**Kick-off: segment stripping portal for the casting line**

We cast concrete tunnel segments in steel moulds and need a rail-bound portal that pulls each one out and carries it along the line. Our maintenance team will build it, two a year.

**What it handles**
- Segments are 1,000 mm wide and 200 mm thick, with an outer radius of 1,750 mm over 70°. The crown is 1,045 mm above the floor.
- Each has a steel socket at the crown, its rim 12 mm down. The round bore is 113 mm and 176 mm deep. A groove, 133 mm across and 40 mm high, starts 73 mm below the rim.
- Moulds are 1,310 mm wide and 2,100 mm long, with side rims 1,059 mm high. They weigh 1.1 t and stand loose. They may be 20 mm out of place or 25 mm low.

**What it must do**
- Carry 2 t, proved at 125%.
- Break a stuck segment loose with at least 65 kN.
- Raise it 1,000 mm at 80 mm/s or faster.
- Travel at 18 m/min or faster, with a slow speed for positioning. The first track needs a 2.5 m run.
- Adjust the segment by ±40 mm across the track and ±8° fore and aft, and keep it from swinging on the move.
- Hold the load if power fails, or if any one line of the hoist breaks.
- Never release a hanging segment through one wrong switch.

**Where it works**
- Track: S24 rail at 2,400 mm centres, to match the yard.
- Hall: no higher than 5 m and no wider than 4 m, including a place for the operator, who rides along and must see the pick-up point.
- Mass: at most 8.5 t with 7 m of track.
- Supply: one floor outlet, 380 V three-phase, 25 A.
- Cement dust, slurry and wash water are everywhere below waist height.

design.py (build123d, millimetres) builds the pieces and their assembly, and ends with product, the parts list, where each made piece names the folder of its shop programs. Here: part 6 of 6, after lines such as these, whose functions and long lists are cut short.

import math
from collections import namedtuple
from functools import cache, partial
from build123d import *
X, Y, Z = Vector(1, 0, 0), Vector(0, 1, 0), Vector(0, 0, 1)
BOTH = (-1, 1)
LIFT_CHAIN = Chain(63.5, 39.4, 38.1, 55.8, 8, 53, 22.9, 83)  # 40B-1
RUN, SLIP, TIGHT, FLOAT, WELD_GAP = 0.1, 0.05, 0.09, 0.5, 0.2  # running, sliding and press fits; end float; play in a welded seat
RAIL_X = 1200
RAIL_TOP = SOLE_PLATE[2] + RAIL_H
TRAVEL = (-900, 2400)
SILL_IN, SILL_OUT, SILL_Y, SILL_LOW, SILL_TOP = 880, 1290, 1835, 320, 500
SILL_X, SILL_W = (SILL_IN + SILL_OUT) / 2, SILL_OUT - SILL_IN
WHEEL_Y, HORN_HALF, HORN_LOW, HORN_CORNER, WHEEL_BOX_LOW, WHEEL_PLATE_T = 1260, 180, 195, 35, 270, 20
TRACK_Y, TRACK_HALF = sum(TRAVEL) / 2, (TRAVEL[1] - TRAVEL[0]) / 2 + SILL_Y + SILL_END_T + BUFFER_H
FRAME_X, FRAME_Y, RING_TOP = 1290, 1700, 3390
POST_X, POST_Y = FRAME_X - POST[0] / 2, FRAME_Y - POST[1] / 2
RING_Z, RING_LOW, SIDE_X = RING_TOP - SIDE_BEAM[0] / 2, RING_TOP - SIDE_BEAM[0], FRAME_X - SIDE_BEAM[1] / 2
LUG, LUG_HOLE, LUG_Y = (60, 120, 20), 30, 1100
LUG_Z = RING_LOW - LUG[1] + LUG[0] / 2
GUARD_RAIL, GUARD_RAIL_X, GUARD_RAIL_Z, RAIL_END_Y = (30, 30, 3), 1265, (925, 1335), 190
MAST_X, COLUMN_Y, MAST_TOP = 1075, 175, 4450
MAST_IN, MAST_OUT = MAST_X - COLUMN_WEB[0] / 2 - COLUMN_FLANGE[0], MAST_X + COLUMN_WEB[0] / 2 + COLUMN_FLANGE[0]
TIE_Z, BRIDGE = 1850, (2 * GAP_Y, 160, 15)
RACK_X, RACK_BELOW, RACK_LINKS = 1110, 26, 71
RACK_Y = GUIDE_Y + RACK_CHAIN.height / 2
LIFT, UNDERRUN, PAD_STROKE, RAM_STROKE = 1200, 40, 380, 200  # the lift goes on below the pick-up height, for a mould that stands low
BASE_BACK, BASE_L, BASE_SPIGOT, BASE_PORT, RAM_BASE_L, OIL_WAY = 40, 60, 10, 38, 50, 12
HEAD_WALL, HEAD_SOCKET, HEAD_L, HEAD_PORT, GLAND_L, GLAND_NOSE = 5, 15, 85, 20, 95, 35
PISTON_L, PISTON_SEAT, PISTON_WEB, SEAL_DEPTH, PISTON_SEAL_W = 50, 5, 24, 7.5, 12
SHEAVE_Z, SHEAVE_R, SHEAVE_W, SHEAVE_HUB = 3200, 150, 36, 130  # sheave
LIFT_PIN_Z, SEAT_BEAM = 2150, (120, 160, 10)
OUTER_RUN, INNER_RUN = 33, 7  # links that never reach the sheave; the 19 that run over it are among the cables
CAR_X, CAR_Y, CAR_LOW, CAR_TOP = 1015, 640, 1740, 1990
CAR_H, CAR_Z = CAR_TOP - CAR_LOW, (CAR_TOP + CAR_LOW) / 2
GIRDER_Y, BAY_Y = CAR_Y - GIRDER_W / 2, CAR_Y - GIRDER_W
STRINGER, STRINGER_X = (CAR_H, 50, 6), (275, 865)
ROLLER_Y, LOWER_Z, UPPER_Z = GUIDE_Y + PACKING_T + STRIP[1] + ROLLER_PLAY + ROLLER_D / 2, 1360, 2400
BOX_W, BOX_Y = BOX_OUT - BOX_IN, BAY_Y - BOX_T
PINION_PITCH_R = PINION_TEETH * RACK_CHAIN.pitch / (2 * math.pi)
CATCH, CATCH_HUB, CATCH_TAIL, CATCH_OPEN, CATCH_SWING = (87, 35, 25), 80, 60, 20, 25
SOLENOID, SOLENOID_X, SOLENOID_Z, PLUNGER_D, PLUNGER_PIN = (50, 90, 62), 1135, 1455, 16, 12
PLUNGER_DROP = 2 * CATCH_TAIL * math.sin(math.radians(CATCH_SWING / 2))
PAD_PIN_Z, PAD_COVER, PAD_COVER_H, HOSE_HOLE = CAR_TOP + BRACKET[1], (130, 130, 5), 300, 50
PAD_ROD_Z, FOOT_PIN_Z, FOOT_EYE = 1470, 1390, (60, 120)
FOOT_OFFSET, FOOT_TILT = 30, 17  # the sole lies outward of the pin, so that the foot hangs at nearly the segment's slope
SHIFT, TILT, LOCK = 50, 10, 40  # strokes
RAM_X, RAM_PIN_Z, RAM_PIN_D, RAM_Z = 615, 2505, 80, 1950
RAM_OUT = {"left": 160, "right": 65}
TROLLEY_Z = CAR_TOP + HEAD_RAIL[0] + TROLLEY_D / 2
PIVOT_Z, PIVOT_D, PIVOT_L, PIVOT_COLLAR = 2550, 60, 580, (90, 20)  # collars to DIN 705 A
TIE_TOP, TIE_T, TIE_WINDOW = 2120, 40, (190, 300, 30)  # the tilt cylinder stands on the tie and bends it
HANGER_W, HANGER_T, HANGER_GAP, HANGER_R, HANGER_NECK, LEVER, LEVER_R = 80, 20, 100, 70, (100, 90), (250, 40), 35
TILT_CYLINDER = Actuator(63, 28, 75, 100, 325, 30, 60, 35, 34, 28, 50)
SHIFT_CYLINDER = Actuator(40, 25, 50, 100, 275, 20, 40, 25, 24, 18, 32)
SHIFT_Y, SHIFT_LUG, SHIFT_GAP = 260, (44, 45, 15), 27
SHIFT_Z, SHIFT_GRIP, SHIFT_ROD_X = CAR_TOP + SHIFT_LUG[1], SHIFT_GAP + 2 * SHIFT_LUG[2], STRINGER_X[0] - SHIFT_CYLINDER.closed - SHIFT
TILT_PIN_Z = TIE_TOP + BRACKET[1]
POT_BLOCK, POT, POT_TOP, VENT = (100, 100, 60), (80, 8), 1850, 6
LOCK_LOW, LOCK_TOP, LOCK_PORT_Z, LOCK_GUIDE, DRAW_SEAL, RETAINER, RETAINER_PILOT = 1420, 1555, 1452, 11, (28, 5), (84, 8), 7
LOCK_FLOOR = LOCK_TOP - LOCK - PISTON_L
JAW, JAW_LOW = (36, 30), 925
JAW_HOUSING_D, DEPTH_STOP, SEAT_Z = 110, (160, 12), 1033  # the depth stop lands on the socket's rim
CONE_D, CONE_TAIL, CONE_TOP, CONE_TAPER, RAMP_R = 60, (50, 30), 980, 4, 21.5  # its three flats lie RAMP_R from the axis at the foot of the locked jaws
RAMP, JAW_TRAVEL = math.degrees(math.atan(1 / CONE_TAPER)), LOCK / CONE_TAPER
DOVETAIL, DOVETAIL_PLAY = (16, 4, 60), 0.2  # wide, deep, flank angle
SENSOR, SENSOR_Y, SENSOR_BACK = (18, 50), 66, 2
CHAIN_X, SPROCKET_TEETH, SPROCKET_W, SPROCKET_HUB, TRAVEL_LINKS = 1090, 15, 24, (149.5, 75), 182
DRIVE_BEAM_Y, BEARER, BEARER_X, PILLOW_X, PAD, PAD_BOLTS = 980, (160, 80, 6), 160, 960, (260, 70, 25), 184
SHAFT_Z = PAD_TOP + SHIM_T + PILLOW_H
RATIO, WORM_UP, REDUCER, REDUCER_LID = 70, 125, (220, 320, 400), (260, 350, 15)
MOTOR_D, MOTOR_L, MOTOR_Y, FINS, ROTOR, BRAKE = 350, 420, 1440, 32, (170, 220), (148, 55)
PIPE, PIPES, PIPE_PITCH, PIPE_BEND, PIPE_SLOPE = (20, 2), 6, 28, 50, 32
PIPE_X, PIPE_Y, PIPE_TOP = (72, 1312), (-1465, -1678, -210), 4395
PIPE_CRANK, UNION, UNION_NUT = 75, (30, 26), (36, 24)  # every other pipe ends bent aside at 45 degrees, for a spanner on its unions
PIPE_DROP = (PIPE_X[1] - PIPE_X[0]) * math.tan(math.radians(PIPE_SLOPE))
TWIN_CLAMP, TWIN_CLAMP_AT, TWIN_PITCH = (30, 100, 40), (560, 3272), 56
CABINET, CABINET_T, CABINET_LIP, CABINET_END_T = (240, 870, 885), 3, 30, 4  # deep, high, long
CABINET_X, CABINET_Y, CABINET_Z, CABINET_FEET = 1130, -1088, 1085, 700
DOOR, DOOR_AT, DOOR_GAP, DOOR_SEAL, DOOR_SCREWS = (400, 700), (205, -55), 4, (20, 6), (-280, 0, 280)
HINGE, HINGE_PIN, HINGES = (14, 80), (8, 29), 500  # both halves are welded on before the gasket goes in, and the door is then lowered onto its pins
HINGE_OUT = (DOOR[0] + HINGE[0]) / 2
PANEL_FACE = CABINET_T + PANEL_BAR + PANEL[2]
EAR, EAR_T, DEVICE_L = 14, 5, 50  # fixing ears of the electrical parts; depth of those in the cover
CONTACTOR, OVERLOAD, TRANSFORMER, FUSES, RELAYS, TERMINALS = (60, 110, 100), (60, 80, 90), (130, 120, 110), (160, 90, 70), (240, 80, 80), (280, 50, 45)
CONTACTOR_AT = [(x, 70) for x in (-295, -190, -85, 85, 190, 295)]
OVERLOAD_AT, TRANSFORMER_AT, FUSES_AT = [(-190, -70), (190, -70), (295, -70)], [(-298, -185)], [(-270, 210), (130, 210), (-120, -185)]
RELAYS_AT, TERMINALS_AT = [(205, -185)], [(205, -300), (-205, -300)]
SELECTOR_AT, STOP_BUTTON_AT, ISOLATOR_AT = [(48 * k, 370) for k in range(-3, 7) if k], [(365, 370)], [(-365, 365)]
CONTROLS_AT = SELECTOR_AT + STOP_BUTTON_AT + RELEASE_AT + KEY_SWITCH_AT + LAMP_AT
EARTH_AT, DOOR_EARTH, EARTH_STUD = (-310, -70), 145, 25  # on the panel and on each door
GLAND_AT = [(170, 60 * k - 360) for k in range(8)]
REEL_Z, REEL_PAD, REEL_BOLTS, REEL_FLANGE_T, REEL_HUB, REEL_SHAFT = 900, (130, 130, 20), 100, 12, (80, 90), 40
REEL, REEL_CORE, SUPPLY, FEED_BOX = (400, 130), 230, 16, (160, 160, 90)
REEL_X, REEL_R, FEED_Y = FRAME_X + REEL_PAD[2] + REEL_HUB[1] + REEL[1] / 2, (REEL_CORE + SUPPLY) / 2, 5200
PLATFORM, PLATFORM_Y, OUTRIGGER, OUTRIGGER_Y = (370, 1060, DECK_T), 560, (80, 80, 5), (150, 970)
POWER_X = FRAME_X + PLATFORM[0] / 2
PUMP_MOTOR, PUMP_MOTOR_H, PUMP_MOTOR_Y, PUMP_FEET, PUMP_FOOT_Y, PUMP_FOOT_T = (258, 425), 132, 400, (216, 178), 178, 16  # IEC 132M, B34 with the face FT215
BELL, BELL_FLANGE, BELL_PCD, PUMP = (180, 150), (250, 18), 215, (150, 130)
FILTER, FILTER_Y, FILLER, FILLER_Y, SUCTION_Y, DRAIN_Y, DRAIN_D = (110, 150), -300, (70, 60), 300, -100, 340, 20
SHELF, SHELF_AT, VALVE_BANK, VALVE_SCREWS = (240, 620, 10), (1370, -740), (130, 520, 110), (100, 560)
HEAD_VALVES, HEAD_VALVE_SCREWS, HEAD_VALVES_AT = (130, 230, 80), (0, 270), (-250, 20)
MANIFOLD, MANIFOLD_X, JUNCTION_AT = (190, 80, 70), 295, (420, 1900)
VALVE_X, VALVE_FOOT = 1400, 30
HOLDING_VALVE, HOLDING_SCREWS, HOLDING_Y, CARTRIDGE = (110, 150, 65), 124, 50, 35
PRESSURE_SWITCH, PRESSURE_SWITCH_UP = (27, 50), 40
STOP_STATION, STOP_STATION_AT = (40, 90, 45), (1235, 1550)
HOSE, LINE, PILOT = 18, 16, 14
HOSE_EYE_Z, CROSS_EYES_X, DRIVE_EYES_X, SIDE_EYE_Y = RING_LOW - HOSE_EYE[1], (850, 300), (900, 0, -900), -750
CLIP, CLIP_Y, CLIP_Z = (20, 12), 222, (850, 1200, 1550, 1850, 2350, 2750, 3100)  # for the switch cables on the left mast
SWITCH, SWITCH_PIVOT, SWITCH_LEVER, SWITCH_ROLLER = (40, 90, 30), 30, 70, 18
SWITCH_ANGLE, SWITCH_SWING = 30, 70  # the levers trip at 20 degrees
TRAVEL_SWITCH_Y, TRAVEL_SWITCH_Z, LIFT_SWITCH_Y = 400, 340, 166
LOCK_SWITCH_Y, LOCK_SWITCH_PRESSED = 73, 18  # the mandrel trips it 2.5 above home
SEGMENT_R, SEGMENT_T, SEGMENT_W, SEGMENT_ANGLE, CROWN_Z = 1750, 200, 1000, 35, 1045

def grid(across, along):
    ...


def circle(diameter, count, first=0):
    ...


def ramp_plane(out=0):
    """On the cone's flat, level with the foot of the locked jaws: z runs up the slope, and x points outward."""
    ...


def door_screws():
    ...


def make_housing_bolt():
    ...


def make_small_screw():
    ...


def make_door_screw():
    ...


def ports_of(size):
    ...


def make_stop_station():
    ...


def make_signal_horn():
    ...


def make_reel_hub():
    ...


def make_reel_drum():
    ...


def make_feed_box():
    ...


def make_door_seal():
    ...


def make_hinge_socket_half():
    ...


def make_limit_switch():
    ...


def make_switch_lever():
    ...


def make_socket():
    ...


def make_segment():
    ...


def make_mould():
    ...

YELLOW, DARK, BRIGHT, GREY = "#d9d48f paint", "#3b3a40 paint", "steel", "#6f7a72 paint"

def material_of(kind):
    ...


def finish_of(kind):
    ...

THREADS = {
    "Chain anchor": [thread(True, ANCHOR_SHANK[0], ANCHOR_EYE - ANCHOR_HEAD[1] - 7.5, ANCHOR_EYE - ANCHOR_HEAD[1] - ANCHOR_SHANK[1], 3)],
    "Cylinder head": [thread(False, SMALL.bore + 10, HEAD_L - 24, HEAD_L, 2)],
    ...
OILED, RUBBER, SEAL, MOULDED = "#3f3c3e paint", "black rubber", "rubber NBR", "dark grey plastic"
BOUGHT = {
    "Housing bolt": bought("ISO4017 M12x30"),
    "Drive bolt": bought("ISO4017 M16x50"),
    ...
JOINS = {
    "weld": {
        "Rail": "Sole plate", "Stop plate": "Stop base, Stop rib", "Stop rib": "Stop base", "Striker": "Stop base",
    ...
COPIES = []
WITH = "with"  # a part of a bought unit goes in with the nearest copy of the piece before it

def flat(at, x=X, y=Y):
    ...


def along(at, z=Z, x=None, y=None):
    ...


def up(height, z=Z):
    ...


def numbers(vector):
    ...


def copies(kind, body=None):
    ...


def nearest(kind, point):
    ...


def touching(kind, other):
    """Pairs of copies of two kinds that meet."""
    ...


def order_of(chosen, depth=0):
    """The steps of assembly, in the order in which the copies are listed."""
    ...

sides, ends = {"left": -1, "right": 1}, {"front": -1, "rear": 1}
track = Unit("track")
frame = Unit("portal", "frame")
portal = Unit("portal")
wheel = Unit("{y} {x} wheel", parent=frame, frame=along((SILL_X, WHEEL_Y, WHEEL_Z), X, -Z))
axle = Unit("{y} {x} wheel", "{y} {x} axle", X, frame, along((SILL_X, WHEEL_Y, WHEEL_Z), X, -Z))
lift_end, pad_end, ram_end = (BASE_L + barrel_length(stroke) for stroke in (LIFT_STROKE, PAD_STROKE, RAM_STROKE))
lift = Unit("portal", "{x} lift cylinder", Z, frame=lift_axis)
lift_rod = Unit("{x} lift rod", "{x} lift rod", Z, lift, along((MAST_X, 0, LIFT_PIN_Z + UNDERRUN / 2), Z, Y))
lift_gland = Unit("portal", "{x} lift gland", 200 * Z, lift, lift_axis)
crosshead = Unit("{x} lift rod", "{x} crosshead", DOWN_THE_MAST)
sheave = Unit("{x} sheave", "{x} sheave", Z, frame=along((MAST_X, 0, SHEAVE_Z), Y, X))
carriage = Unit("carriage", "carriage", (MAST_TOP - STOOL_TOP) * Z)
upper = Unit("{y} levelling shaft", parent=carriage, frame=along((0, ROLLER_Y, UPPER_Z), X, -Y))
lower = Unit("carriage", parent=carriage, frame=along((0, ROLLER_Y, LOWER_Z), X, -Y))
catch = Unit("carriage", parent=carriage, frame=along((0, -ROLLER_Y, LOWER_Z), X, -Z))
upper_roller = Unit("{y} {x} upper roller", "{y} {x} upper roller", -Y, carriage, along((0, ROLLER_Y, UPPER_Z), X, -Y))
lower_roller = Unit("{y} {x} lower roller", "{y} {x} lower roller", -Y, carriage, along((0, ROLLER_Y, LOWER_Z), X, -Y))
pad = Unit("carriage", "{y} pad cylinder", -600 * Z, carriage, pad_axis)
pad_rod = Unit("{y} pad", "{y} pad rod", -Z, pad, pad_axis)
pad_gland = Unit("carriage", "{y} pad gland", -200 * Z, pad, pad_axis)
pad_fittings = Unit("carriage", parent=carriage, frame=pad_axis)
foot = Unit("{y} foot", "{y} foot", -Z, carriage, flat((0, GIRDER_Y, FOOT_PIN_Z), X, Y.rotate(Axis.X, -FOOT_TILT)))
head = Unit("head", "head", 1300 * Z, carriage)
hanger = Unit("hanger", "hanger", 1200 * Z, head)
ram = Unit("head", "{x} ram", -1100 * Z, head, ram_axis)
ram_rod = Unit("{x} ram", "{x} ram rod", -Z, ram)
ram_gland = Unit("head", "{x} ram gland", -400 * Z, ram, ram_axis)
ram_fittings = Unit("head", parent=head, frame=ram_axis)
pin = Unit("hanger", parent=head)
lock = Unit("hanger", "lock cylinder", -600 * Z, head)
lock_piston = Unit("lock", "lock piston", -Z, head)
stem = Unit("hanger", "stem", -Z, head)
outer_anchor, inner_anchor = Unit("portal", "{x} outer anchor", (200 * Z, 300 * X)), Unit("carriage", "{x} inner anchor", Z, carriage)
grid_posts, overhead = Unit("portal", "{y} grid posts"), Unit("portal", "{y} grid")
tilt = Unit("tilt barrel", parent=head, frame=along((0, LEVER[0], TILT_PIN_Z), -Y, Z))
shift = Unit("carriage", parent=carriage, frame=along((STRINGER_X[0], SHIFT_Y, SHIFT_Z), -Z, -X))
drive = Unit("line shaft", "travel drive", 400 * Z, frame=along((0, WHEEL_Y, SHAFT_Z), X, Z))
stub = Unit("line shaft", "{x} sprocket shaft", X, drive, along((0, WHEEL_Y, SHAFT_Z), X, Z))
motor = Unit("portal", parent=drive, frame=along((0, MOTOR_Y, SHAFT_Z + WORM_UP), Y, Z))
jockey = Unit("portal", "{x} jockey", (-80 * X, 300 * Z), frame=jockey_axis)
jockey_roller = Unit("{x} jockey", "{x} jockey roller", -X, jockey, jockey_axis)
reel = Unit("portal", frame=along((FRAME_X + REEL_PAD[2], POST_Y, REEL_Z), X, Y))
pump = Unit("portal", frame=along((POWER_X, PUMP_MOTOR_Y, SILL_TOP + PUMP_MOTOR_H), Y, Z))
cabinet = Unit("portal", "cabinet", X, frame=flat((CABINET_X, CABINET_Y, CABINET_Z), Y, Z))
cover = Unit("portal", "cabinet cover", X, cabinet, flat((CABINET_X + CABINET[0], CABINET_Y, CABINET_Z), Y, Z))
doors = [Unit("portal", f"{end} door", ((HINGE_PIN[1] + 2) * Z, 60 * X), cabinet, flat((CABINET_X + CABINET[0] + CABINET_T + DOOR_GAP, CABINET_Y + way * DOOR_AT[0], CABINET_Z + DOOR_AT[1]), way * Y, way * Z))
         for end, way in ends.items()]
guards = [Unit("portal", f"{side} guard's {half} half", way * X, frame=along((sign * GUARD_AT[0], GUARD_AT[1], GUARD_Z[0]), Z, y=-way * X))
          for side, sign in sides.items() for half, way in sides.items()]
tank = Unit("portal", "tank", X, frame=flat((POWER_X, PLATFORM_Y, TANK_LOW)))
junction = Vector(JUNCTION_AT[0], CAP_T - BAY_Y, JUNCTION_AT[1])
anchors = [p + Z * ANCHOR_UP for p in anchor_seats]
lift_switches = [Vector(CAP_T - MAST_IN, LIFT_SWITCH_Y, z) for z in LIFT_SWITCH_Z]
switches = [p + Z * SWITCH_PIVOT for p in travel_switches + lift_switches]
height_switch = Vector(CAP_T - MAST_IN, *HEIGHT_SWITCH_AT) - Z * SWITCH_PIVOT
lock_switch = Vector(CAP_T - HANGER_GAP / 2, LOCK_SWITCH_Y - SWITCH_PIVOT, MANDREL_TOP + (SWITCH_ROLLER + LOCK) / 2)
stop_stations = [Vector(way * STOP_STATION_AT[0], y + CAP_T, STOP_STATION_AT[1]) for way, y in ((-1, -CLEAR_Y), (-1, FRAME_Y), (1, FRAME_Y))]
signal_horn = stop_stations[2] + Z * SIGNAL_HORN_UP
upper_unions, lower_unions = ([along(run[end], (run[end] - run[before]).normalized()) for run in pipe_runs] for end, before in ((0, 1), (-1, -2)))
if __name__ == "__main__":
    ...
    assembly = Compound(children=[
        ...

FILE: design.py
        *[half for door, way in zip(doors, BOTH) for half in door.one(make_hinge_socket_half, *[along((HINGE_OUT, way * y, HINGE[0] / 2 - DOOR_GAP), way * Y) for _, y in grid(0, HINGES)], way=X)],  # Hinge socket half
        *[seal for door in doors for seal in door.one(make_door_seal, up(-DOOR_SEAL[1] / 2), way=-Z)],  # Door seal
        *cabinet.one(make_door_screw, *[along((*p, CABINET[0] + 2 * CABINET_T + DOOR_GAP)) for p in door_screws()]),  # Door screw
        *portal.one(make_limit_switch, along(switches[3], X, y=-Z), way=(300 * X, -600 * Y, 1500 * Z)),  # Limit switch
        *portal.one(make_switch_lever, along(lift_switches[1], X, -Y), body="upper lift switch", way=WITH),  # Switch lever
        *portal.one(make_small_screw, *[along(switches[3] + (EAR_T, y, 0), X) for y, _ in grid(SWITCH[0] + EAR, 0)], way=(300 * X, -600 * Y, 1500 * Z)),  # Small screw
        *portal.one(make_limit_switch, along(height_switch, X, y=Z), way=300 * X),  # Limit switch
        *portal.one(make_switch_lever, along(height_switch + Z * SWITCH_PIVOT, X, Y.rotate(Axis.X, SWITCH_ANGLE)), body="height switch", way=WITH),  # Switch lever
        *portal.one(make_small_screw, *[along(height_switch + (EAR_T, y, 0), X) for y, _ in grid(SWITCH[0] + EAR, 0)], way=300 * X),  # Small screw
        *portal.one(make_stop_station, *[along(p, Y, X) for p in stop_stations]),  # Stop station
        *portal.one(make_signal_horn, along(signal_horn, Y, X)),  # Signal horn
        *portal.one(make_small_screw, *[along(p + (x, EAR_T, 0), Y) for p in (*stop_stations, signal_horn) for x, _ in grid(STOP_STATION[0] + EAR, 0)], way=(120 * Y, -300 * X)),  # Small screw

        # Supply
        *reel.one(make_reel_hub, up(0)),  # Reel hub
        *reel.one(make_reel_drum, up(REEL_HUB[1] + FLOAT), body="reel", way=WITH),  # Reel drum
        *reel.one(make_housing_bolt, *[along((*p, REEL_FLANGE_T)) for p in grid(REEL_BOLTS, REEL_BOLTS)]),  # Housing bolt
        *track.one(make_feed_box, flat((REEL_X, FEED_Y, 0))),  # Feed box

        *track.one(make_mould, flat((0, 0, CROWN_Z - SEGMENT_R), Y, Z), way=-3000 * Y),  # Mould
        *portal.one(make_socket, up(SEAT_Z), body="hanger", way=-Z),  # Socket
        *portal.one(make_segment, flat((0, 0, CROWN_Z - SEGMENT_R), Y, Z), body="hanger", way="poured"),  # Segment
    ])

    def hinge(body, on, kind, axis, **more):
        return {"name": body, "type": "hinge", "on": on, "moves": body, "at": numbers(copies(kind, body)[0].plane.origin), "axis": numbers(axis), **more}

    def slide(name, on, moves, at, axis, low, high, **more):
        return {"name": name, "type": "slide", "on": on, "moves": moves, "at": at, "axis": numbers(axis), "range": [low, high], **more}

    def only(kind, body):
        return copies(kind, body)[0].name

    def rolling(kind, joint, track_kind):
        return [{"follows": c.body, "drive": joint, "between": [c.name, nearest(track_kind, c.plane.origin)], "friction": True} for c in copies(kind)]

    def sheaves_at(height):
        return {f"{side} sheave": way * math.degrees(height / 2 / SHEAVE_R) for side, way in sides.items()}

    def lead(d, *route, finish=RUBBER):
        """A hose or cable through points; a body's name stands before the points that it carries."""
        stations = []
        for item in route:
            if isinstance(item, str):
                body = item
            else:
                stations.append((body, Vector(item)))
        chords = [b - a for (_, a), (_, b) in zip(stations, stations[1:])]
        return {"d": d, "finish": finish, "through": [[body, numbers(p), numbers((a + b).normalized())] for (body, p), a, b in zip(stations, chords[:1] + chords, chords + chords[-1:])]}

    def port(near):
        plane = min((c.plane for c in copies("Port adaptor") + copies("Burst valve")), key=lambda p: (p.origin - near).length)
        return plane.origin + plane.z_dir * 75, plane.origin + plane.z_dir * 30

    def into(union):
        return union.at + union.z * (UNION[1] + 40), union.at + union.z * UNION[1]

    def pressure_switch(way):
        return [(way * (FRAME_X + PRESSURE_SWITCH_UP), HOLDING_Y - HOLDING_VALVE[0] / 2 - PRESSURE_SWITCH[1] - y, TIE_Z) for y in (30, 0)]

    def under(station):
        return [station + (0, 22, -STOP_STATION[1] / 2 - z) for z in (40, 0)]

    def on_panel(place, height):
        return Vector(CABINET_X + PANEL_FACE + height, CABINET_Y + place[0], CABINET_Z + place[1])

    def behind(place):
        return on_panel(place, CABINET[0] + CABINET_T - DEVICE_L - PANEL_FACE)

    def loom(d, start, end, finish="grey plastic"):
        level = on_panel((0, 0), 140).X
        return lead(d, "portal", start, *[(level, *numbers(p + (q - p).normalized() * 25)[1:]) for p, q in ((start, end), (end, start))], end, finish=finish)

    def through_gland(k):
        return [on_panel((CABINET[2] / 2 + y, GLAND_AT[k][1]), GLAND_AT[k][0] - PANEL_FACE) for y in (-60, -10, 50, 90)]

    def from_terminal(k):
        return on_panel((320 - 30 * k, TERMINALS_AT[0][1]), TERMINALS[2]), on_panel((330 - 30 * k, TERMINALS_AT[0][1]), 100), *through_gland(k)

    def hung(places, y, layer):
        return [(x, y, HOSE_EYE_Z + 22 * (layer - 0.5)) for x in places]

    def under_ring(layer):
        return [*(hung([SIDE_X], SIDE_EYE_Y + y, layer)[0] for y in (80, 0, -80)), *hung([1050], -1350, layer), *hung((CROSS_EYES_X[0] + 70, *CROSS_EYES_X, CROSS_EYES_X[1] - 70), -POST_Y, layer)]

    def clipped(*heights, way=1):
        return [(CLIP[0] / 2 - MAST_IN, way * CLIP_Y, z) for z in heights]

    def switch_gland(k):
        return switches[k] + (11, 0, SWITCH[1] / 2 + 50), switches[k] + (11, 0, SWITCH[1] / 2 + 18)

    bank_end, cartridges = SHELF_AT[1] + VALVE_BANK[1] / 2, [HOLDING_Y + way * CARTRIDGE for way in BOTH]
    line_x, line_z = [MANIFOLD_X + MANIFOLD[0] * ((k + 0.5) / PIPES - 0.5) for k in range(PIPES)], CAR_TOP + MANIFOLD[2] / 2
    valves_y, valves_z = [HEAD_VALVES_AT[1] + way * HEAD_VALVES[1] / 2 for way in BOTH], TIE_TOP + 62
    ram_ports = RAM_Z - BASE_PORT, RAM_Z - ram_end - HEAD_PORT
    lock_gland = [lock_switch + (11, -SWITCH[1] / 2 - y, 0) for y in (50, 18)]
    levers = {  # what each is fixed to, its cam, the way that its spring turns it, and how far it is pressed as drawn
        "front travel switch": ("portal", "Striker-1", -1, 0), "rear travel switch": ("portal", "Striker-2", 1, 0),
        "lower lift switch": ("portal", "Anchor plate-1", -1, 0), "upper lift switch": ("portal", "Anchor plate-1", 1, 0),
        "height switch": ("portal", "Height cam-1", -1, 0), "lock switch": ("hanger", "Spring mandrel-1", 1, LOCK_SWITCH_PRESSED)}
    body_of = {c.name: c.body for c in COPIES}

    product = {
        "name": "Travelling segment stripper",
        "yearly": 2,
        "pieces": {c.kind: BOUGHT.get(c.kind) or {"folder": c.kind.lower().removeprefix("dark ").replace(" ", "_"), "material": material_of(c.kind), "finish": finish_of(c.kind),
                                                  **({"threads": THREADS[c.kind]} if c.kind in THREADS else {})} for c in COPIES},
        "bodies": {body: [c.name for c in COPIES if c.body == body and c.kind != "Disc springs"] for body in dict.fromkeys(body_of.values())},
        "joins": [[a, b, how] for how, table in JOINS.items() for kind, others in table.items() for other in others.split(", ")
                  for a, b in touching(kind, other) if body_of[a] == body_of[b]]
                 + [[a.name, b.name, "weld"] for a in copies("Guard nut") for b in copies("Guard foot") if a.plane.origin.X * b.plane.origin.X > 0 < a.plane.z_dir.dot(b.plane.y_dir)]
                 + [[a.name, b.name, "weld"] for a in copies("Guard cleat") for b in copies("Chain guard") if a.steps[0] == b.steps[0]]
                 + [[c.name, copies(("Cranked oil pipe", "Oil pipe")[k % 2])[k % PIPES // 2].name, "crimp"] for k, c in enumerate(copies("Pipe union"))],  # by their cutting rings
        "joints": [  # the height switch frees travel, shift and tilt
            slide("travel", "track", "portal", (0, 0, RAIL_TOP), Y, *TRAVEL, after={"lift": 900}),
            slide("lift", "portal", "carriage", (0, 0, CAR_Z), Z, -UNDERRUN, LIFT),
            slide("shift", "carriage", "head", (0, 0, TROLLEY_Z), X, -SHIFT, SHIFT, after={"lift": 900}),
            {"name": "tilt", "type": "hinge", "on": "head", "moves": "hanger", "at": (0, 0, PIVOT_Z), "axis": (1, 0, 0), "range": [-TILT, TILT], "after": {"lift": 900}},
            slide("lock", "hanger", "lock", (0, 0, LOCK_FLOOR), Z, 0, LOCK),
            *[slide(f"{side} ram", "head", f"{side} ram", (way * RAM_X, 0, RAM_Z), -Z, -RAM_OUT[side], RAM_STROKE - RAM_OUT[side], after={"lift": 200}) for side, way in sides.items()],
            *[slide(f"{end} pad", "carriage", f"{end} pad", (0, way * GIRDER_Y, PAD_ROD_Z), -Z, 0, PAD_STROKE) for end, way in ends.items()],  # the whole stroke; on this segment the feet land after 308
            *[hinge(f"{end} foot", f"{end} pad", "Foot cheek", X, range=[-25, 25], holds_by="load") for end in ends],  # they hang free, with no stop, and can also turn with their rods
            *[slide(c.body, "hanger", c.body, numbers(c.box.center()), c.plane.x_dir, -JAW_TRAVEL, 0) for c in copies("Jaw")],
            hinge("tilt barrel", "head", "Tilt barrel", X),
            slide("tilt rod", "tilt barrel", "tilt rod", (0, LEVER[0], TILT_PIN_Z), Z, -TILT_CYLINDER.stroke / 2, TILT_CYLINDER.stroke / 2),
            *[slide(f"{side} lift rod", "portal", f"{side} lift rod", (way * MAST_X, 0, SHEAVE_Z), Z, -UNDERRUN / 2, LIFT / 2) for side, way in sides.items()],
            *[hinge(f"{side} sheave", f"{side} lift rod", "Sheave", Y) for side in sides],
            *[hinge(f"{end} levelling shaft", "carriage", "Pinion", X) for end in ends],
            *[hinge(c.body, "carriage", c.kind, X) for c in copies("Guide roller")],  # these and the side rollers turn only when the carriage leans on them
            *[hinge(c.body, "carriage", c.kind, Y) for c in copies("Side roller")],
            *[hinge(c.body, "head", c.kind, Y) for c in copies("Head roller")],
            *[hinge(c.body, "portal", c.kind, X) for c in copies("Wheel")],
            hinge("line shaft", "portal", "Drive tube", X),
            *[hinge(c.body, "portal", c.kind, X) for c in copies("Jockey roller")],
            hinge("reel", "portal", "Reel drum", X),
            hinge("pump", "portal", "Pump rotor", Y),
            hinge("travel rotor", "portal", "Travel rotor", Y),
            *[hinge(f"{side} catch", "carriage", "Safety catch", X, range=[0, CATCH_SWING]) for side in sides],
            *[slide(c.body, "carriage", c.body, numbers(c.plane.origin), -Z, 0, PLUNGER_DROP) for c in copies("Plunger")],
            *[hinge(body, on, "Switch lever", X, range=sorted((way * pressed, way * (pressed - SWITCH_SWING)))) for body, (on, _, way, pressed) in levers.items()],
        ],
        "stops": [
            *[{"joint": "travel", "at": at, "between": [nearest("Sill end", (SILL_X, way * SILL_Y, 0)), nearest("Buffer", (RAIL_X, TRACK_Y + way * TRACK_HALF, 0))]} for at, way in zip(TRAVEL, BOTH)],
        ],

        "loops": [
            {"between": ["tilt rod", "hanger"], "at": (0, LEVER[0], PIVOT_Z + LEVER[1]), "axis": (1, 0, 0)},
            *[{"between": ["lock", c.body], "type": "slot", "at": numbers(c.plane.from_local_coords(ramp_plane().from_local_coords((-DOVETAIL[1] / 2, 0, JAW[1] / 2)))), "axis": numbers(c.plane.y_dir),
               "along": numbers((c.plane.x_dir + Z * CONE_TAPER).normalized())} for c in copies("Jaw")],  # each jaw's dovetail in the cone
            *[{"between": [f"{side} catch", c.body], "type": "slot", "at": numbers(c.plane.origin - X * way * (SOLENOID_X - RACK_X)), "axis": (1, 0, 0), "along": numbers(Y.rotate(Axis.X, -CATCH_SWING / 2))}
              for (side, way), c in zip(sides.items(), copies("Plunger"))],
        ],
        "couples": [
            *[couple for couple in rolling("Wheel", "travel", "Rail") if couple["follows"] != "rear left wheel"],
            {"follows": "line shaft", "drive": "rear right wheel", "between": [nearest("Sprocket", (CHAIN_X, WHEEL_Y, SHAFT_Z)), only("Sprocket", "rear right wheel")], "belt": "Travel chain-2"},
            {"follows": "rear left wheel", "drive": "line shaft", "between": [only("Sprocket", "rear left wheel"), nearest("Sprocket", (-CHAIN_X, WHEEL_Y, SHAFT_Z))], "belt": "Travel chain-1"},
            {"follows": "travel rotor", "drive": "line shaft", "ratio": RATIO, "between": ["Travel rotor-1", "Worm wheel-1"], "unit": True},
            *[{"follows": f"{side} lift rod", "drive": "lift", "ratio": 0.5, "cable": True} for side in sides],  # by the lift chains, reeved 2:1
            *[{"follows": f"{end} levelling shaft", "drive": "lift", "ratio": way * math.degrees(1 / PINION_PITCH_R),
               "between": [nearest("Pinion", (RACK_X, way * ROLLER_Y, UPPER_Z)), nearest("Rack", (RACK_X, way * RACK_Y, UPPER_Z))]} for end, way in ends.items()],
            *rolling("Head roller", "shift", "Head rail"),
        ],
        "followers": [
            *[{"joint": body, "between": [only("Switch lever", body), cam], "toward": way} for body, (_, cam, way, _) in levers.items()],
        ],
        # Supply: 380 V three-phase, 25 A, from the floor box over the reel and its slip rings (cable 1) to the isolator and the fuses.
        #   Pump motor, 15 A: contactor 2, overload relay 1, cable 2. Travel motor, 5 A (28 A starting), and its brake: contactors 3 and 4 (direction),
        #   5 and 6 (poles) with overload relays 2 and 3, one for each winding, cable 3. The stop button and the three stop stations (cables 6 and 8)
        #   lie in series and drop contactor 1, which feeds them all and the 24 V outputs.
        # Control: 24 V DC, 16 A, from the transformer. Selectors switch the contactor coils, the 8 valve solenoids behind the screen (1.3 A each,
        #   cable 4), the 6 on the head and the 2 catch solenoids (1.7 A each; cable 5, by the junction box). The 4 end switches (cable 6) break the coils' circuits.
        #   Six selectors move one axis each, for as long as they are held; the others start and stop the pump, pick the travel speed, and work the lock.
        # Interlocks, by the relay block:
        #   Seat switch (cable 5): the depth stop lies on the socket. It ends lowering, with the jaws level with the groove. A hanging segment sinks 5 away from it.
        #   Release: only by the lock selector and the release button together, 576 apart, while the seat switch is made. A relay then holds the pin open
        #     until it is locked in the next socket. The foreman's key switch stands in for the seat switch, to open the empty pin after a loss of power.
        #   Lock switch (cable 5): the cone is home. It lights the lamp; once "lock" is chosen, the rams and the lift wait for it.
        #   Height switch (cable 6): under it, shift and tilt float while the open pin is lowered, so that the nose centres it. Under it too, travel,
        #     shift and tilt are dead while the pin is locked or seated, and only creep otherwise.
        #   Pressure switches (cables 6 and 7): a slack or broken lift chain unloads its cylinder, which ends lowering and drops the catches,
        #     while the other chain and the levelling shafts hold the carriage.
        #   Horn (cable 8): the travel selector sounds it, and the delay relay closes the travel contactors 2 s later.
        # Fuses: 3 x 25 A for the motors; 2 x 2 A before the transformer; behind it 4 x 6 A, for coils and switches, valve bank, head valves and catches.
        # Earth: the supply's fourth core ends on the panel's stud, which is welded to the frame through the cabinet; leads go on to the doors' studs and to the motors' terminals.
        # Oil: 30 L/min at 120 bar. The valve bank serves the lift, the rams (47 bar), the pads (10 bar) and the head, whose own valves serve shift, tilt and lock (45 bar).
        # Hoses and cables are drawn without their ferrules and ties
        "cables": [
            *[{"d": LIFT_CHAIN.roller, "finish": OILED, "through": [
                ["portal", (way * (MAST_X + SHEAVE_R), 0, anchors[0].Z + OUTER_RUN * LIFT_CHAIN.pitch), (0, 0, 1)],
                *[[f"{side} lift rod", (way * (MAST_X + p.X), 0, SHEAVE_Z + p.Y), (-way * p.Y / SHEAVE_R, 0, p.X / SHEAVE_R)] for p in circle(2 * SHEAVE_R, 8)[:5]],
                ["carriage", (way * (MAST_X - SHEAVE_R), 0, anchors[1].Z + INNER_RUN * LIFT_CHAIN.pitch), (0, 0, -1)]]} for side, way in sides.items()],

            # Tank, pump and valve bank
            lead(32, "portal", (POWER_X + 22, PLATFORM_Y + SUCTION_Y, 1505), (1630, 450, 1518), (1720, 400, 1330), (1700, 230, 800), (1620, 185, 640), (POWER_X + PUMP[0] / 2, 185, 632)),
            lead(HOSE, "portal", (POWER_X, 185, 707), (POWER_X, 150, 780), (1500, -100, 900), (1600, -520, 1550), (1540, -560, 1730), (VALVE_X + VALVE_BANK[0] / 2, -560, 1745)),
            lead(HOSE, "portal", (VALVE_X + VALVE_BANK[0] / 2, -510, 1745), (1540, -490, 1750), (1600, -300, 1750), (POWER_X, 50, 1600), (POWER_X, PLATFORM_Y + FILTER_Y - FILTER[0] / 2, 1580)),
            *[lead(HOSE, "portal", (1385 + 30 * (k % 3), bank_end, 1768 - 26 * (k // 3)), (1385 + 30 * (k % 3), -380, 1780 - 26 * (k // 3)), (1400 + 10 * k, 130 + 26 * k, 2250),
                   (1340, 130 + 26 * k, 3150), (union.at.X + 70 * union.z.X, -60 + 10 * k, union.at.Z - 50), *into(union)) for k, union in enumerate(lower_unions)],

            # Lift: to the holding valve on each mast, and on to its cylinder
            *[lead(LINE, "portal", (1352, bank_end, 1768 - 26 * k), (1352, -400, 1785 - 26 * k), (1338, -250 + 20 * k, 2000 + 60 * k), (1338, y - 90, 2150 + 60 * k), (1338, y, 2050), (1338, y, 1970))
              for k, y in enumerate(cartridges)],
            *[lead(LINE, "portal", (VALVE_X - VALVE_BANK[0] / 2, -500 - 22 * k, 1745), (1275 - 22 * k, -450, 1760), (1310, -230 - 22 * k, 2100), (1310, -200 - 22 * k, 2550), (1310, -200 - 22 * k, 2950),
                   (1305, -50, 3100 + 22 * k), (1300, 760, 3130 + 22 * k), *hung((1100, *DRIVE_EYES_X, -1100), DRIVE_BEAM_Y, k), (-1315, 870, 3165 + 22 * k),
                   *[(-FRAME_X - TWIN_CLAMP[2] / 2, TWIN_CLAMP_AT[0] + dy, TWIN_CLAMP_AT[1] + TWIN_PITCH * (k - 0.5)) for dy in (140, 40, -40, -100)], (-1310, 370 - 60 * k, 3215 + 60 * k), (-1310, 310 - 70 * k, 3020), (-1310, y - 60, 2850), (-1325, y - 30, 2340), (-1338, y, 2050), (-1338, y, 1970), finish=YELLOW)
              for k, y in enumerate(cartridges[::-1])],
            *[lead(LINE, "portal", (way * 1338, y, 1730), (way * 1330, y + 10 - 10 * k, 1670), (way * 1255, 68 + 27 * k, 1600), (way * 1178, 68 + 27 * k, 1720), (way * 1178, 72 + 27 * k, 2030), (way * 1178, 90 + 30 * k, z - 120),
                   *port((way * MAST_X, 0, z))) for way in BOTH for k, (y, z) in enumerate(zip(cartridges, (LIFT_PIN_Z + lift_end + HEAD_PORT, LIFT_PIN_Z + BASE_PORT)))],

            # The hanging hoses; their loops rise half as far as the carriage
            *[lead(HOSE, "portal", *into(union)[::-1], (x - 40, -1350 + y, union.at.Z - 110), (x + 10, -1400 + y, 3900), (x + 20, -1400 + y, 3220), (x + 45, -1220 + y, 2400),
                   "right lift rod", (35 + 32 * k, -1080, 1680), (90 + 32 * k, -930, 1480 + 16 * k), "carriage", (line_x[k] - 40, -790, 1800), (line_x[k], -700, line_z - 20), (line_x[k], -GIRDER_Y - MANIFOLD[1] / 2, line_z))
              for k, (union, (x, y)) in enumerate(zip(upper_unions[::-1], [(x, y) for x in (-26, 0, 26) for y in (26, 0)]))],

            # Rams, along the front girder
            *[lead(HOSE, "carriage", (line_x[k], -GIRDER_Y, CAR_TOP + MANIFOLD[2]), (line_x[k] + 20, -600, 2150), (420 + 26 * k, -670, 2080), (400 + 26 * k, -665, 1870 - 26 * k), (160, -665, 1835 - 26 * k),
                   (-60, -665, 1855 - 26 * k), (-405, -665, 1975 - 26 * k), (-635, -665, 2080 - 26 * k), (-790, -560, 2300 - 26 * k),
                   "head", (-815, -250, 2270 - 26 * k), (-815, -50 * k, 2080 - 26 * k), *[(-800, -50, 1760)][:k], *port((-RAM_X, 0, z))) for k, z in enumerate(ram_ports)],
            *[lead(HOSE, "carriage", (line_x[k], -GIRDER_Y + MANIFOLD[1] / 2, line_z), (line_x[k] - 20, -450, 2090), (150 - 26 * k, -560, 2260 + 26 * k), (80 - 26 * k, -690, 2120), (130 - 26 * k, -695, 1860 - 26 * k),
                   (390, -695, 1800 - 26 * k), (605 + 20 * k, -670, 1890 - 20 * k), (695 + 26 * k, -665, 2155), (700 + 26 * k, -560, 2300),
                   "head", (815, -250, 2270 - 26 * k), (815, -50 * k, 2080 - 26 * k), *[(800, -50, 1760)][:k], *port((RAM_X, 0, z))) for k, z in enumerate(ram_ports)],

            # Pads
            lead(LINE, "carriage", (line_x[2], -GIRDER_Y, CAR_TOP + MANIFOLD[2]), (line_x[2], -540, 2160), (180, -380, 2180), (50, -360, 2090), *port((0, -GIRDER_Y, PAD_PIN_Z))),
            lead(LINE, "carriage", (line_x[3], -GIRDER_Y, CAR_TOP + MANIFOLD[2]), (line_x[3] + 30, -590, 2190), (480, -720, 2050), (380, -760, 1650), (100, -790, 1565), *port((0, -GIRDER_Y, PAD_ROD_Z))),
            lead(LINE, "carriage", (line_x[2], -GIRDER_Y + MANIFOLD[1] / 2, line_z), (line_x[2] - 10, -450, line_z), (225, -300, 1930), (225, 0, 1850), (200, 340, 1850), (60, 390, 2000), *port((0, GIRDER_Y, PAD_PIN_Z))),
            lead(LINE, "carriage", (line_x[3], -GIRDER_Y + MANIFOLD[1] / 2, line_z), (line_x[3] - 10, -420, line_z + 10), (215, -260, 2000), (205, 0, 1800), (225, 450, 1690), (180, 720, 1600), *port((0, GIRDER_Y, PAD_ROD_Z))),

            # Head: pressure and return, then tilt, shift and lock
            *[lead(HOSE, "carriage", (line_x[4 + k], -GIRDER_Y + MANIFOLD[1] / 2, line_z), (line_x[4 + k], -430, 2060), (180, -290 + 26 * k, 2240),
                   "head", (-120, -320 + 26 * k, 2290), (-270 + 30 * k, -230 + 20 * k, 2200), (-290 + 30 * k, valves_y[0], valves_z)) for k in (0, 1)],
            *[lead(PILOT, "head", (-205 - 25 * k, valves_y[1], valves_z), (-205 - 25 * k, 200, valves_z + 30), (-170, 210, z + 30), (-80, 120, z + 10), "tilt barrel", (-10, 150, z), (0, LEVER[0] - TILT_CYLINDER.tube / 2 - 10, z))
              for k, z in enumerate(TILT_PIN_Z + p for p in ports_of(TILT_CYLINDER))],
            *[lead(PILOT, "head", (-290 + 25 * k, valves_y[1], valves_z), (-280 + 25 * k, 300, valves_z), (-200, 390 - 20 * k, 2030), "carriage", (-80, 300 - 40 * k, 1900), (x - 50, SHIFT_Y + 20 - 20 * k, 1900), (x, SHIFT_Y, 1960),
                   (x, SHIFT_Y, SHIFT_Z - SHIFT_CYLINDER.tube / 2 - 10)) for k, x in enumerate(STRINGER_X[0] - p for p in ports_of(SHIFT_CYLINDER))],
            lead(PILOT, "head", (-210, valves_y[0], valves_z), (-200, -200, valves_z), (-130, -290, 2050), "hanger", (60, -130, 1800), (190, 0, 1560), *port((0, 0, LOCK_PORT_Z))),

            # Cables 1 to 8 leave the cabinet by its glands
            lead(SUPPLY, "portal", behind(ISOLATOR_AT[0]), on_panel((-340, 300), 130), on_panel((-340, -330), 130), *through_gland(0), (1297, -300, 710), (1297, 100, 700), (1297, 1050, 700), (1310, 1350, 760),
                 (1365, 1520, REEL_Z), (1365, POST_Y - REEL_HUB[0] / 2, REEL_Z)),
            lead(14, "portal", *from_terminal(1), (1340, -200, 800), (1420, 200, 830), (POWER_X, 420, 795), (POWER_X, PUMP_MOTOR_Y + 90, 795)),
            lead(14, "portal", *from_terminal(2), (1312, -330, 1200), (1330, -330, 2950), (1310, -150, 3180), (1315, 780, 3230), (1320, 950, 3400), (1150, 980, 3415), (700, 980, 3410), (450, 1000, 3440), (300, 1200, 3590),
                 (190, 1500, 3605), (190, MOTOR_Y + MOTOR_L / 2 - 60, 3605)),
            lead(12, "portal", *from_terminal(3), (1400, -440, 1100), (1640, -500, 1600), (1590, -545, 1810), (VALVE_X + 110, -545, 1815)),
            lead(12, "portal", *from_terminal(4), (1312, -370, 1300), (1320, -370, 2950), *under_ring(1), (85, -1450, 3000), (105, -1220, 2400),
                 "right lift rod", (240, -1080, 1720), (320, -930, 1590), "carriage", (420, -580, 1660), (420, -465, 1750), junction + (0, 22, -SWITCH[1] / 2)),
            lead(12, "portal", *from_terminal(5), (1312, -395, 1350), (1320, -395, 2930), *under_ring(0), (-60, -1470, 2950), (-190, -1200, 2785), (-370, -1200, 2860),
                 (-680, -1200, 3090), (-990, -1300, 3000), (-1170, -1500, 2800), (-1180, -1525, 2500), (-1180, -1525, 1000), (-1150, -1500, 750), (-870, -1300, 600), (-866, -950, 530), (-866, -TRAVEL_SWITCH_Y - 80, 520), *switch_gland(0)),
            lead(12, "portal", *from_terminal(6), (1330, -440, 1300), (1345, -280, 1650), *pressure_switch(1)),
            lead(12, "portal", *from_terminal(7), (1297, -420, 1060), (1297, -250, 760), (1297, 100, 725), (1297, 1050, 725), (1299, 1600, 740), (1295, 1725, 900), *under(stop_stations[2])),
            lead(SUPPLY, "reel", *[(REEL_X - 1.5 * k, POST_Y - p.X, REEL_Z + p.Y) for k, p in enumerate(2 * circle(2 * REEL_R + 2, 12))]),  # the turns that stay on the drum
            lead(SUPPLY, "portal", (REEL_X, POST_Y - REEL_R, REEL_Z), (REEL_X, POST_Y - REEL_R + 10, REEL_Z - 120), (REEL_X, POST_Y + 150, 250), (REEL_X, POST_Y + 600, 20), (REEL_X, POST_Y + 750, 12),
                 "track", (REEL_X, FEED_Y - 300, 12), (REEL_X, FEED_Y - 200, FEED_BOX[2] / 3), (REEL_X, FEED_Y - FEED_BOX[1] / 2 - 40, FEED_BOX[2] / 3)),

            # Cable 6 goes on from switch to switch on the left side, cable 5 from the junction box, and cable 8 from the rear right stop station to the horn
            lead(8, "portal", *switch_gland(0)[::-1], (-866, 100 - TRAVEL_SWITCH_Y, 510), (-866, TRAVEL_SWITCH_Y - 100, 510), *switch_gland(1)),
            lead(8, "portal", *switch_gland(1)[::-1], (-880, 370, 540), (-915, 280, 610), *clipped(750, *CLIP_Z[:4], 2050), *switch_gland(2)),
            lead(8, "portal", *switch_gland(2)[::-1], *clipped(2190, *CLIP_Z[4:], 3270), *switch_gland(3)),
            lead(8, "portal", *switch_gland(0)[::-1], (-880, -370, 540), (-915, -280, 610), *clipped(750, *CLIP_Z[:5], 2600, way=-1), *[height_switch + (11, 0, -SWITCH[1] / 2 - z) for z in (50, 18)]),
            lead(8, "portal", *switch_gland(0)[::-1], (-855, -TRAVEL_SWITCH_Y - 80, 535), (-855, -950, 545), (-870, -1280, 620), (-1190, -1490, 770), (-1220, -1520, 1000), *under(stop_stations[0])),
            lead(8, "portal", *under(stop_stations[0])[::-1], (-1250, -1490, 1400), (-GUARD_RAIL_X, -1440, 1367), *[(-GUARD_RAIL_X, y, 1358) for y in (-1370, -1300, -520, -420)], (-GUARD_RAIL_X, -340, 1366), (-1275, -260, 1420), (-1320, -150, 1720), *pressure_switch(-1)),
            lead(8, "portal", *switch_gland(1)[::-1], (-870, 480, 520), *[(-910, y, 510) for y in (620, 720, 1500, 1600)], (-990, 1725, 600), (-1200, 1725, 760), *under(stop_stations[1])),
            lead(8, "portal", *under(stop_stations[2])[::-1], (1200, 1730, 1425), (1165, 1730, 1465), (1165, 1730, 1680), (1200, 1730, 1725), *under(signal_horn)),
            lead(6, "hanger", (0, SENSOR_Y, SEAT_Z + SENSOR_BACK + SENSOR[1]), (0, SENSOR_Y - 5, 1130), (0, 48, 1290), (0, 90, 1385), (0, 90, 1590), (10, 50, 1700), (25, 60, 1850), (30, 55, 1925), (28, -50, 1935), *lock_gland),
            lead(8, "hanger", *lock_gland[::-1], (0, -130, 1880), "carriage", (120, -330, 1620), (330, -440, 1670), junction + (0, 35, -130), junction + (0, 35, -SWITCH[1] / 2)),
            *[lead(8, "carriage", junction + (10 * way, 35, -SWITCH[1] / 2), junction + (20 * way, 50, -130), (420 + 150 * way, -420, 1700), (way * 900, -420, 1690), (way * 1170, -335, 1570), (way * 1170, -335, 1490),
                   (way * 1150, SOLENOID[2] - BOX_Y, SOLENOID_Z)) for way in BOTH],
            lead(10, "carriage", junction + (0, 22, SWITCH[1] / 2), (420, -440, 2100), (250, -250, 2290), "head", (-50, -180, 2260), (-90, -70, TIE_TOP + 115), (HEAD_VALVES_AT[0] + 110, -66, TIE_TOP + 110)),

            # Looms inside the cabinet
            *[loom(8, behind(ISOLATOR_AT[0]), on_panel(p, FUSES[2])) for p in FUSES_AT[:2]],
            loom(8, on_panel(FUSES_AT[0], FUSES[2]), on_panel(CONTACTOR_AT[0], CONTACTOR[2])),
            loom(5, on_panel(FUSES_AT[1], FUSES[2]), on_panel(TRANSFORMER_AT[0], TRANSFORMER[2])),
            *[loom(8, on_panel(a, CONTACTOR[2]), on_panel(b, CONTACTOR[2])) for a, b in zip(CONTACTOR_AT, CONTACTOR_AT[1:])],
            *[loom(8, on_panel((p[0], CONTACTOR_AT[0][1]), CONTACTOR[2]), on_panel(p, OVERLOAD[2])) for p in OVERLOAD_AT],
            loom(5, on_panel(TRANSFORMER_AT[0], TRANSFORMER[2]), on_panel(FUSES_AT[2], FUSES[2])),
            loom(5, on_panel(FUSES_AT[2], FUSES[2]), on_panel(RELAYS_AT[0], RELAYS[2])),
            loom(5, on_panel(RELAYS_AT[0], RELAYS[2]), on_panel(CONTACTOR_AT[3], CONTACTOR[2])),
            *[loom(8, on_panel(p, size[2]), on_panel((p[0], TERMINALS_AT[0][1]), TERMINALS[2])) for size, places in ((OVERLOAD, OVERLOAD_AT), (FUSES, FUSES_AT[2:]), (RELAYS, RELAYS_AT)) for p in places],
            loom(8, *[on_panel(p, TERMINALS[2]) for p in TERMINALS_AT]),
            *[loom(4, behind(p), on_panel((RELAYS_AT[0][0] + p[0] / 4, RELAYS_AT[0][1]), RELAYS[2])) for p in CONTROLS_AT],
            loom(4, behind(STOP_BUTTON_AT[0]), on_panel(CONTACTOR_AT[0], CONTACTOR[2])),
            *[loom(5, on_panel(EARTH_AT, EARTH_STUD), p, "green plastic")
              for p in (on_panel((-340, -330), 130), *[door.frame.from_local_coords((DOOR_EARTH, 0, -EARTH_STUD)) for door in doors], on_panel((-270, TERMINALS_AT[0][1]), TERMINALS[2]))],

            # The wire rope sling that is kept on the front lugs
            lead(16, "portal", (-SIDE_X, -LUG_Y, LUG_Z), (-SIDE_X + 10, -LUG_Y + 50, LUG_Z), (-970, -1070, 3065), (-495, -1100, 3030), (120, -1100, 3045), (810, -1100, 3155), (960, -1100, 3110), (1100, -1100, 2900),
                 (1130, -1130, 2475), (1240, -1150, 2330), (1360, -1170, 2510), (1290, -1190, 3000), (SIDE_X, -LUG_Y - 50, LUG_Z), (SIDE_X, -LUG_Y, LUG_Z), finish=OILED),
        ],
        "springs": [{"copy": "Disc springs-1", "from": ["hanger", (0, 0, POT_TOP)], "to": ["lock", (0, 0, LOCK_FLOOR + PISTON_L)]}],
        "drives": [
            {"joint": "travel", "by": ["Travel stator-1", "Travel rotor-1"], "rated": 4000, "peak": 8000, "speed": 333, "brake": True},
            {"joint": "lift", "by": ["Lift barrel-1", "Lift rod-1"], "rated": 44000, "peak": 60000, "speed": 100, "brake": True},  # both cylinders together; the holding valves are the brake
            {"joint": "pump", "by": ["Pump motor-1", "Pump rotor-1"], "rated": 49, "peak": 110, "speed": 8700},
            {"joint": "shift", "by": ["Shift barrel-1", "Shift rod-1"], "rated": 7000, "peak": 9000, "speed": 20},
            {"joint": "tilt", "by": ["Tilt barrel-1", "Tilt rod-1"], "rated": 6800, "peak": 7200, "speed": 5},
            {"joint": "lock", "by": ["Lock cylinder-1", "Lock piston-1"], "rated": 21000, "peak": 21000, "speed": 40},  # 45 bar on 4710 mm2; the springs ask 13.2 kN when it is open
            # The two rams share one valve, and so do the two pads: each runs until it lands
            *[{"joint": f"{side} ram", "by": [nearest("Ram barrel", (way * RAM_X, 0, RAM_Z)), only("Ram piston", f"{side} ram")], "rated": 37000, "peak": 37000, "speed": 20} for side, way in sides.items()],
            *[{"joint": f"{end} pad", "by": [nearest("Pad barrel", (0, way * GIRDER_Y, CAR_Z)), only("Piston", f"{end} pad")], "rated": 5000, "peak": 5000, "speed": 50} for end, way in ends.items()],
            *[{"joint": c.body, "by": [nearest("Solenoid", c.plane.origin), c.name], "rated": 20, "peak": 20, "speed": 200} for c in copies("Plunger")],
        ],
        "tools": [{"on": "Jaw housing-1", "at": (0, 0, JAW_LOW + JAW[1]), "payload_kg": 2000}],
        "order": order_of(COPIES),
        "show": [
            {"move": {"lock": LOCK}, "seconds": 0.2},
            {"move": {"lock": 0, "right ram": 95}, "seconds": 0.5},  # lock the pin, set the rams on the mould
            {"move": {"lift": 40, "left ram": 40, "right ram": 135, **sheaves_at(40)}, "seconds": 0.5},  # break the segment loose
            {"move": {"lift": 900, "left ram": -150, "right ram": -55, **sheaves_at(900)}, "seconds": 1.6},
            {"move": {"shift": 40, "tilt": 8}, "seconds": 0.7},
            {"move": {"shift": 0, "tilt": 0}, "seconds": 0.6},
            {"move": {"front pad": 308, "rear pad": 308, "front foot": 17.7 - FOOT_TILT, "rear foot": FOOT_TILT - 17.7}, "seconds": 0.7},  # steady it
            {"move": {"travel": 2100, "reel": -math.degrees(2100 / REEL_R)}, "seconds": 2},
        ],
        "stands": False,  # the track is anchored; the portal stands on it by its weight
        "mounted": [c.name for kind in ("Sole plate", "Stop base", "Mould") for c in copies(kind)],
        "spec": {
            "grams": 7400000,
            "volts": 380,
            "watts": 10100,
            "flows": [{"of": "oil", "bar": 120, "in": (PIPE_X[1], PIPE_Y[2] - 5, PIPE_TOP - PIPE_DROP), "out": (PIPE_X[0], PIPE_Y[0] - 5, PIPE_TOP), "bore": OIL_WAY}],
            "loads": [{"on": "Stem-1", "newtons": 20000, "way": (0, 0, -1)}, {"in": "Lift barrel-1", "bar": 120}, {"on": "Gangway deck-1", "newtons": 1500, "way": (0, 0, -1)},
                      # Stripping: the rams push on the mould, and the jaws pass their force to the nose
                      {"on": "Nose-1", "newtons": 74000, "way": (0, 0, -1)}, *[{"on": c.name, "newtons": 37000, "way": (0, 0, 1)} for c in copies("Ram cap")]],
        },
    }
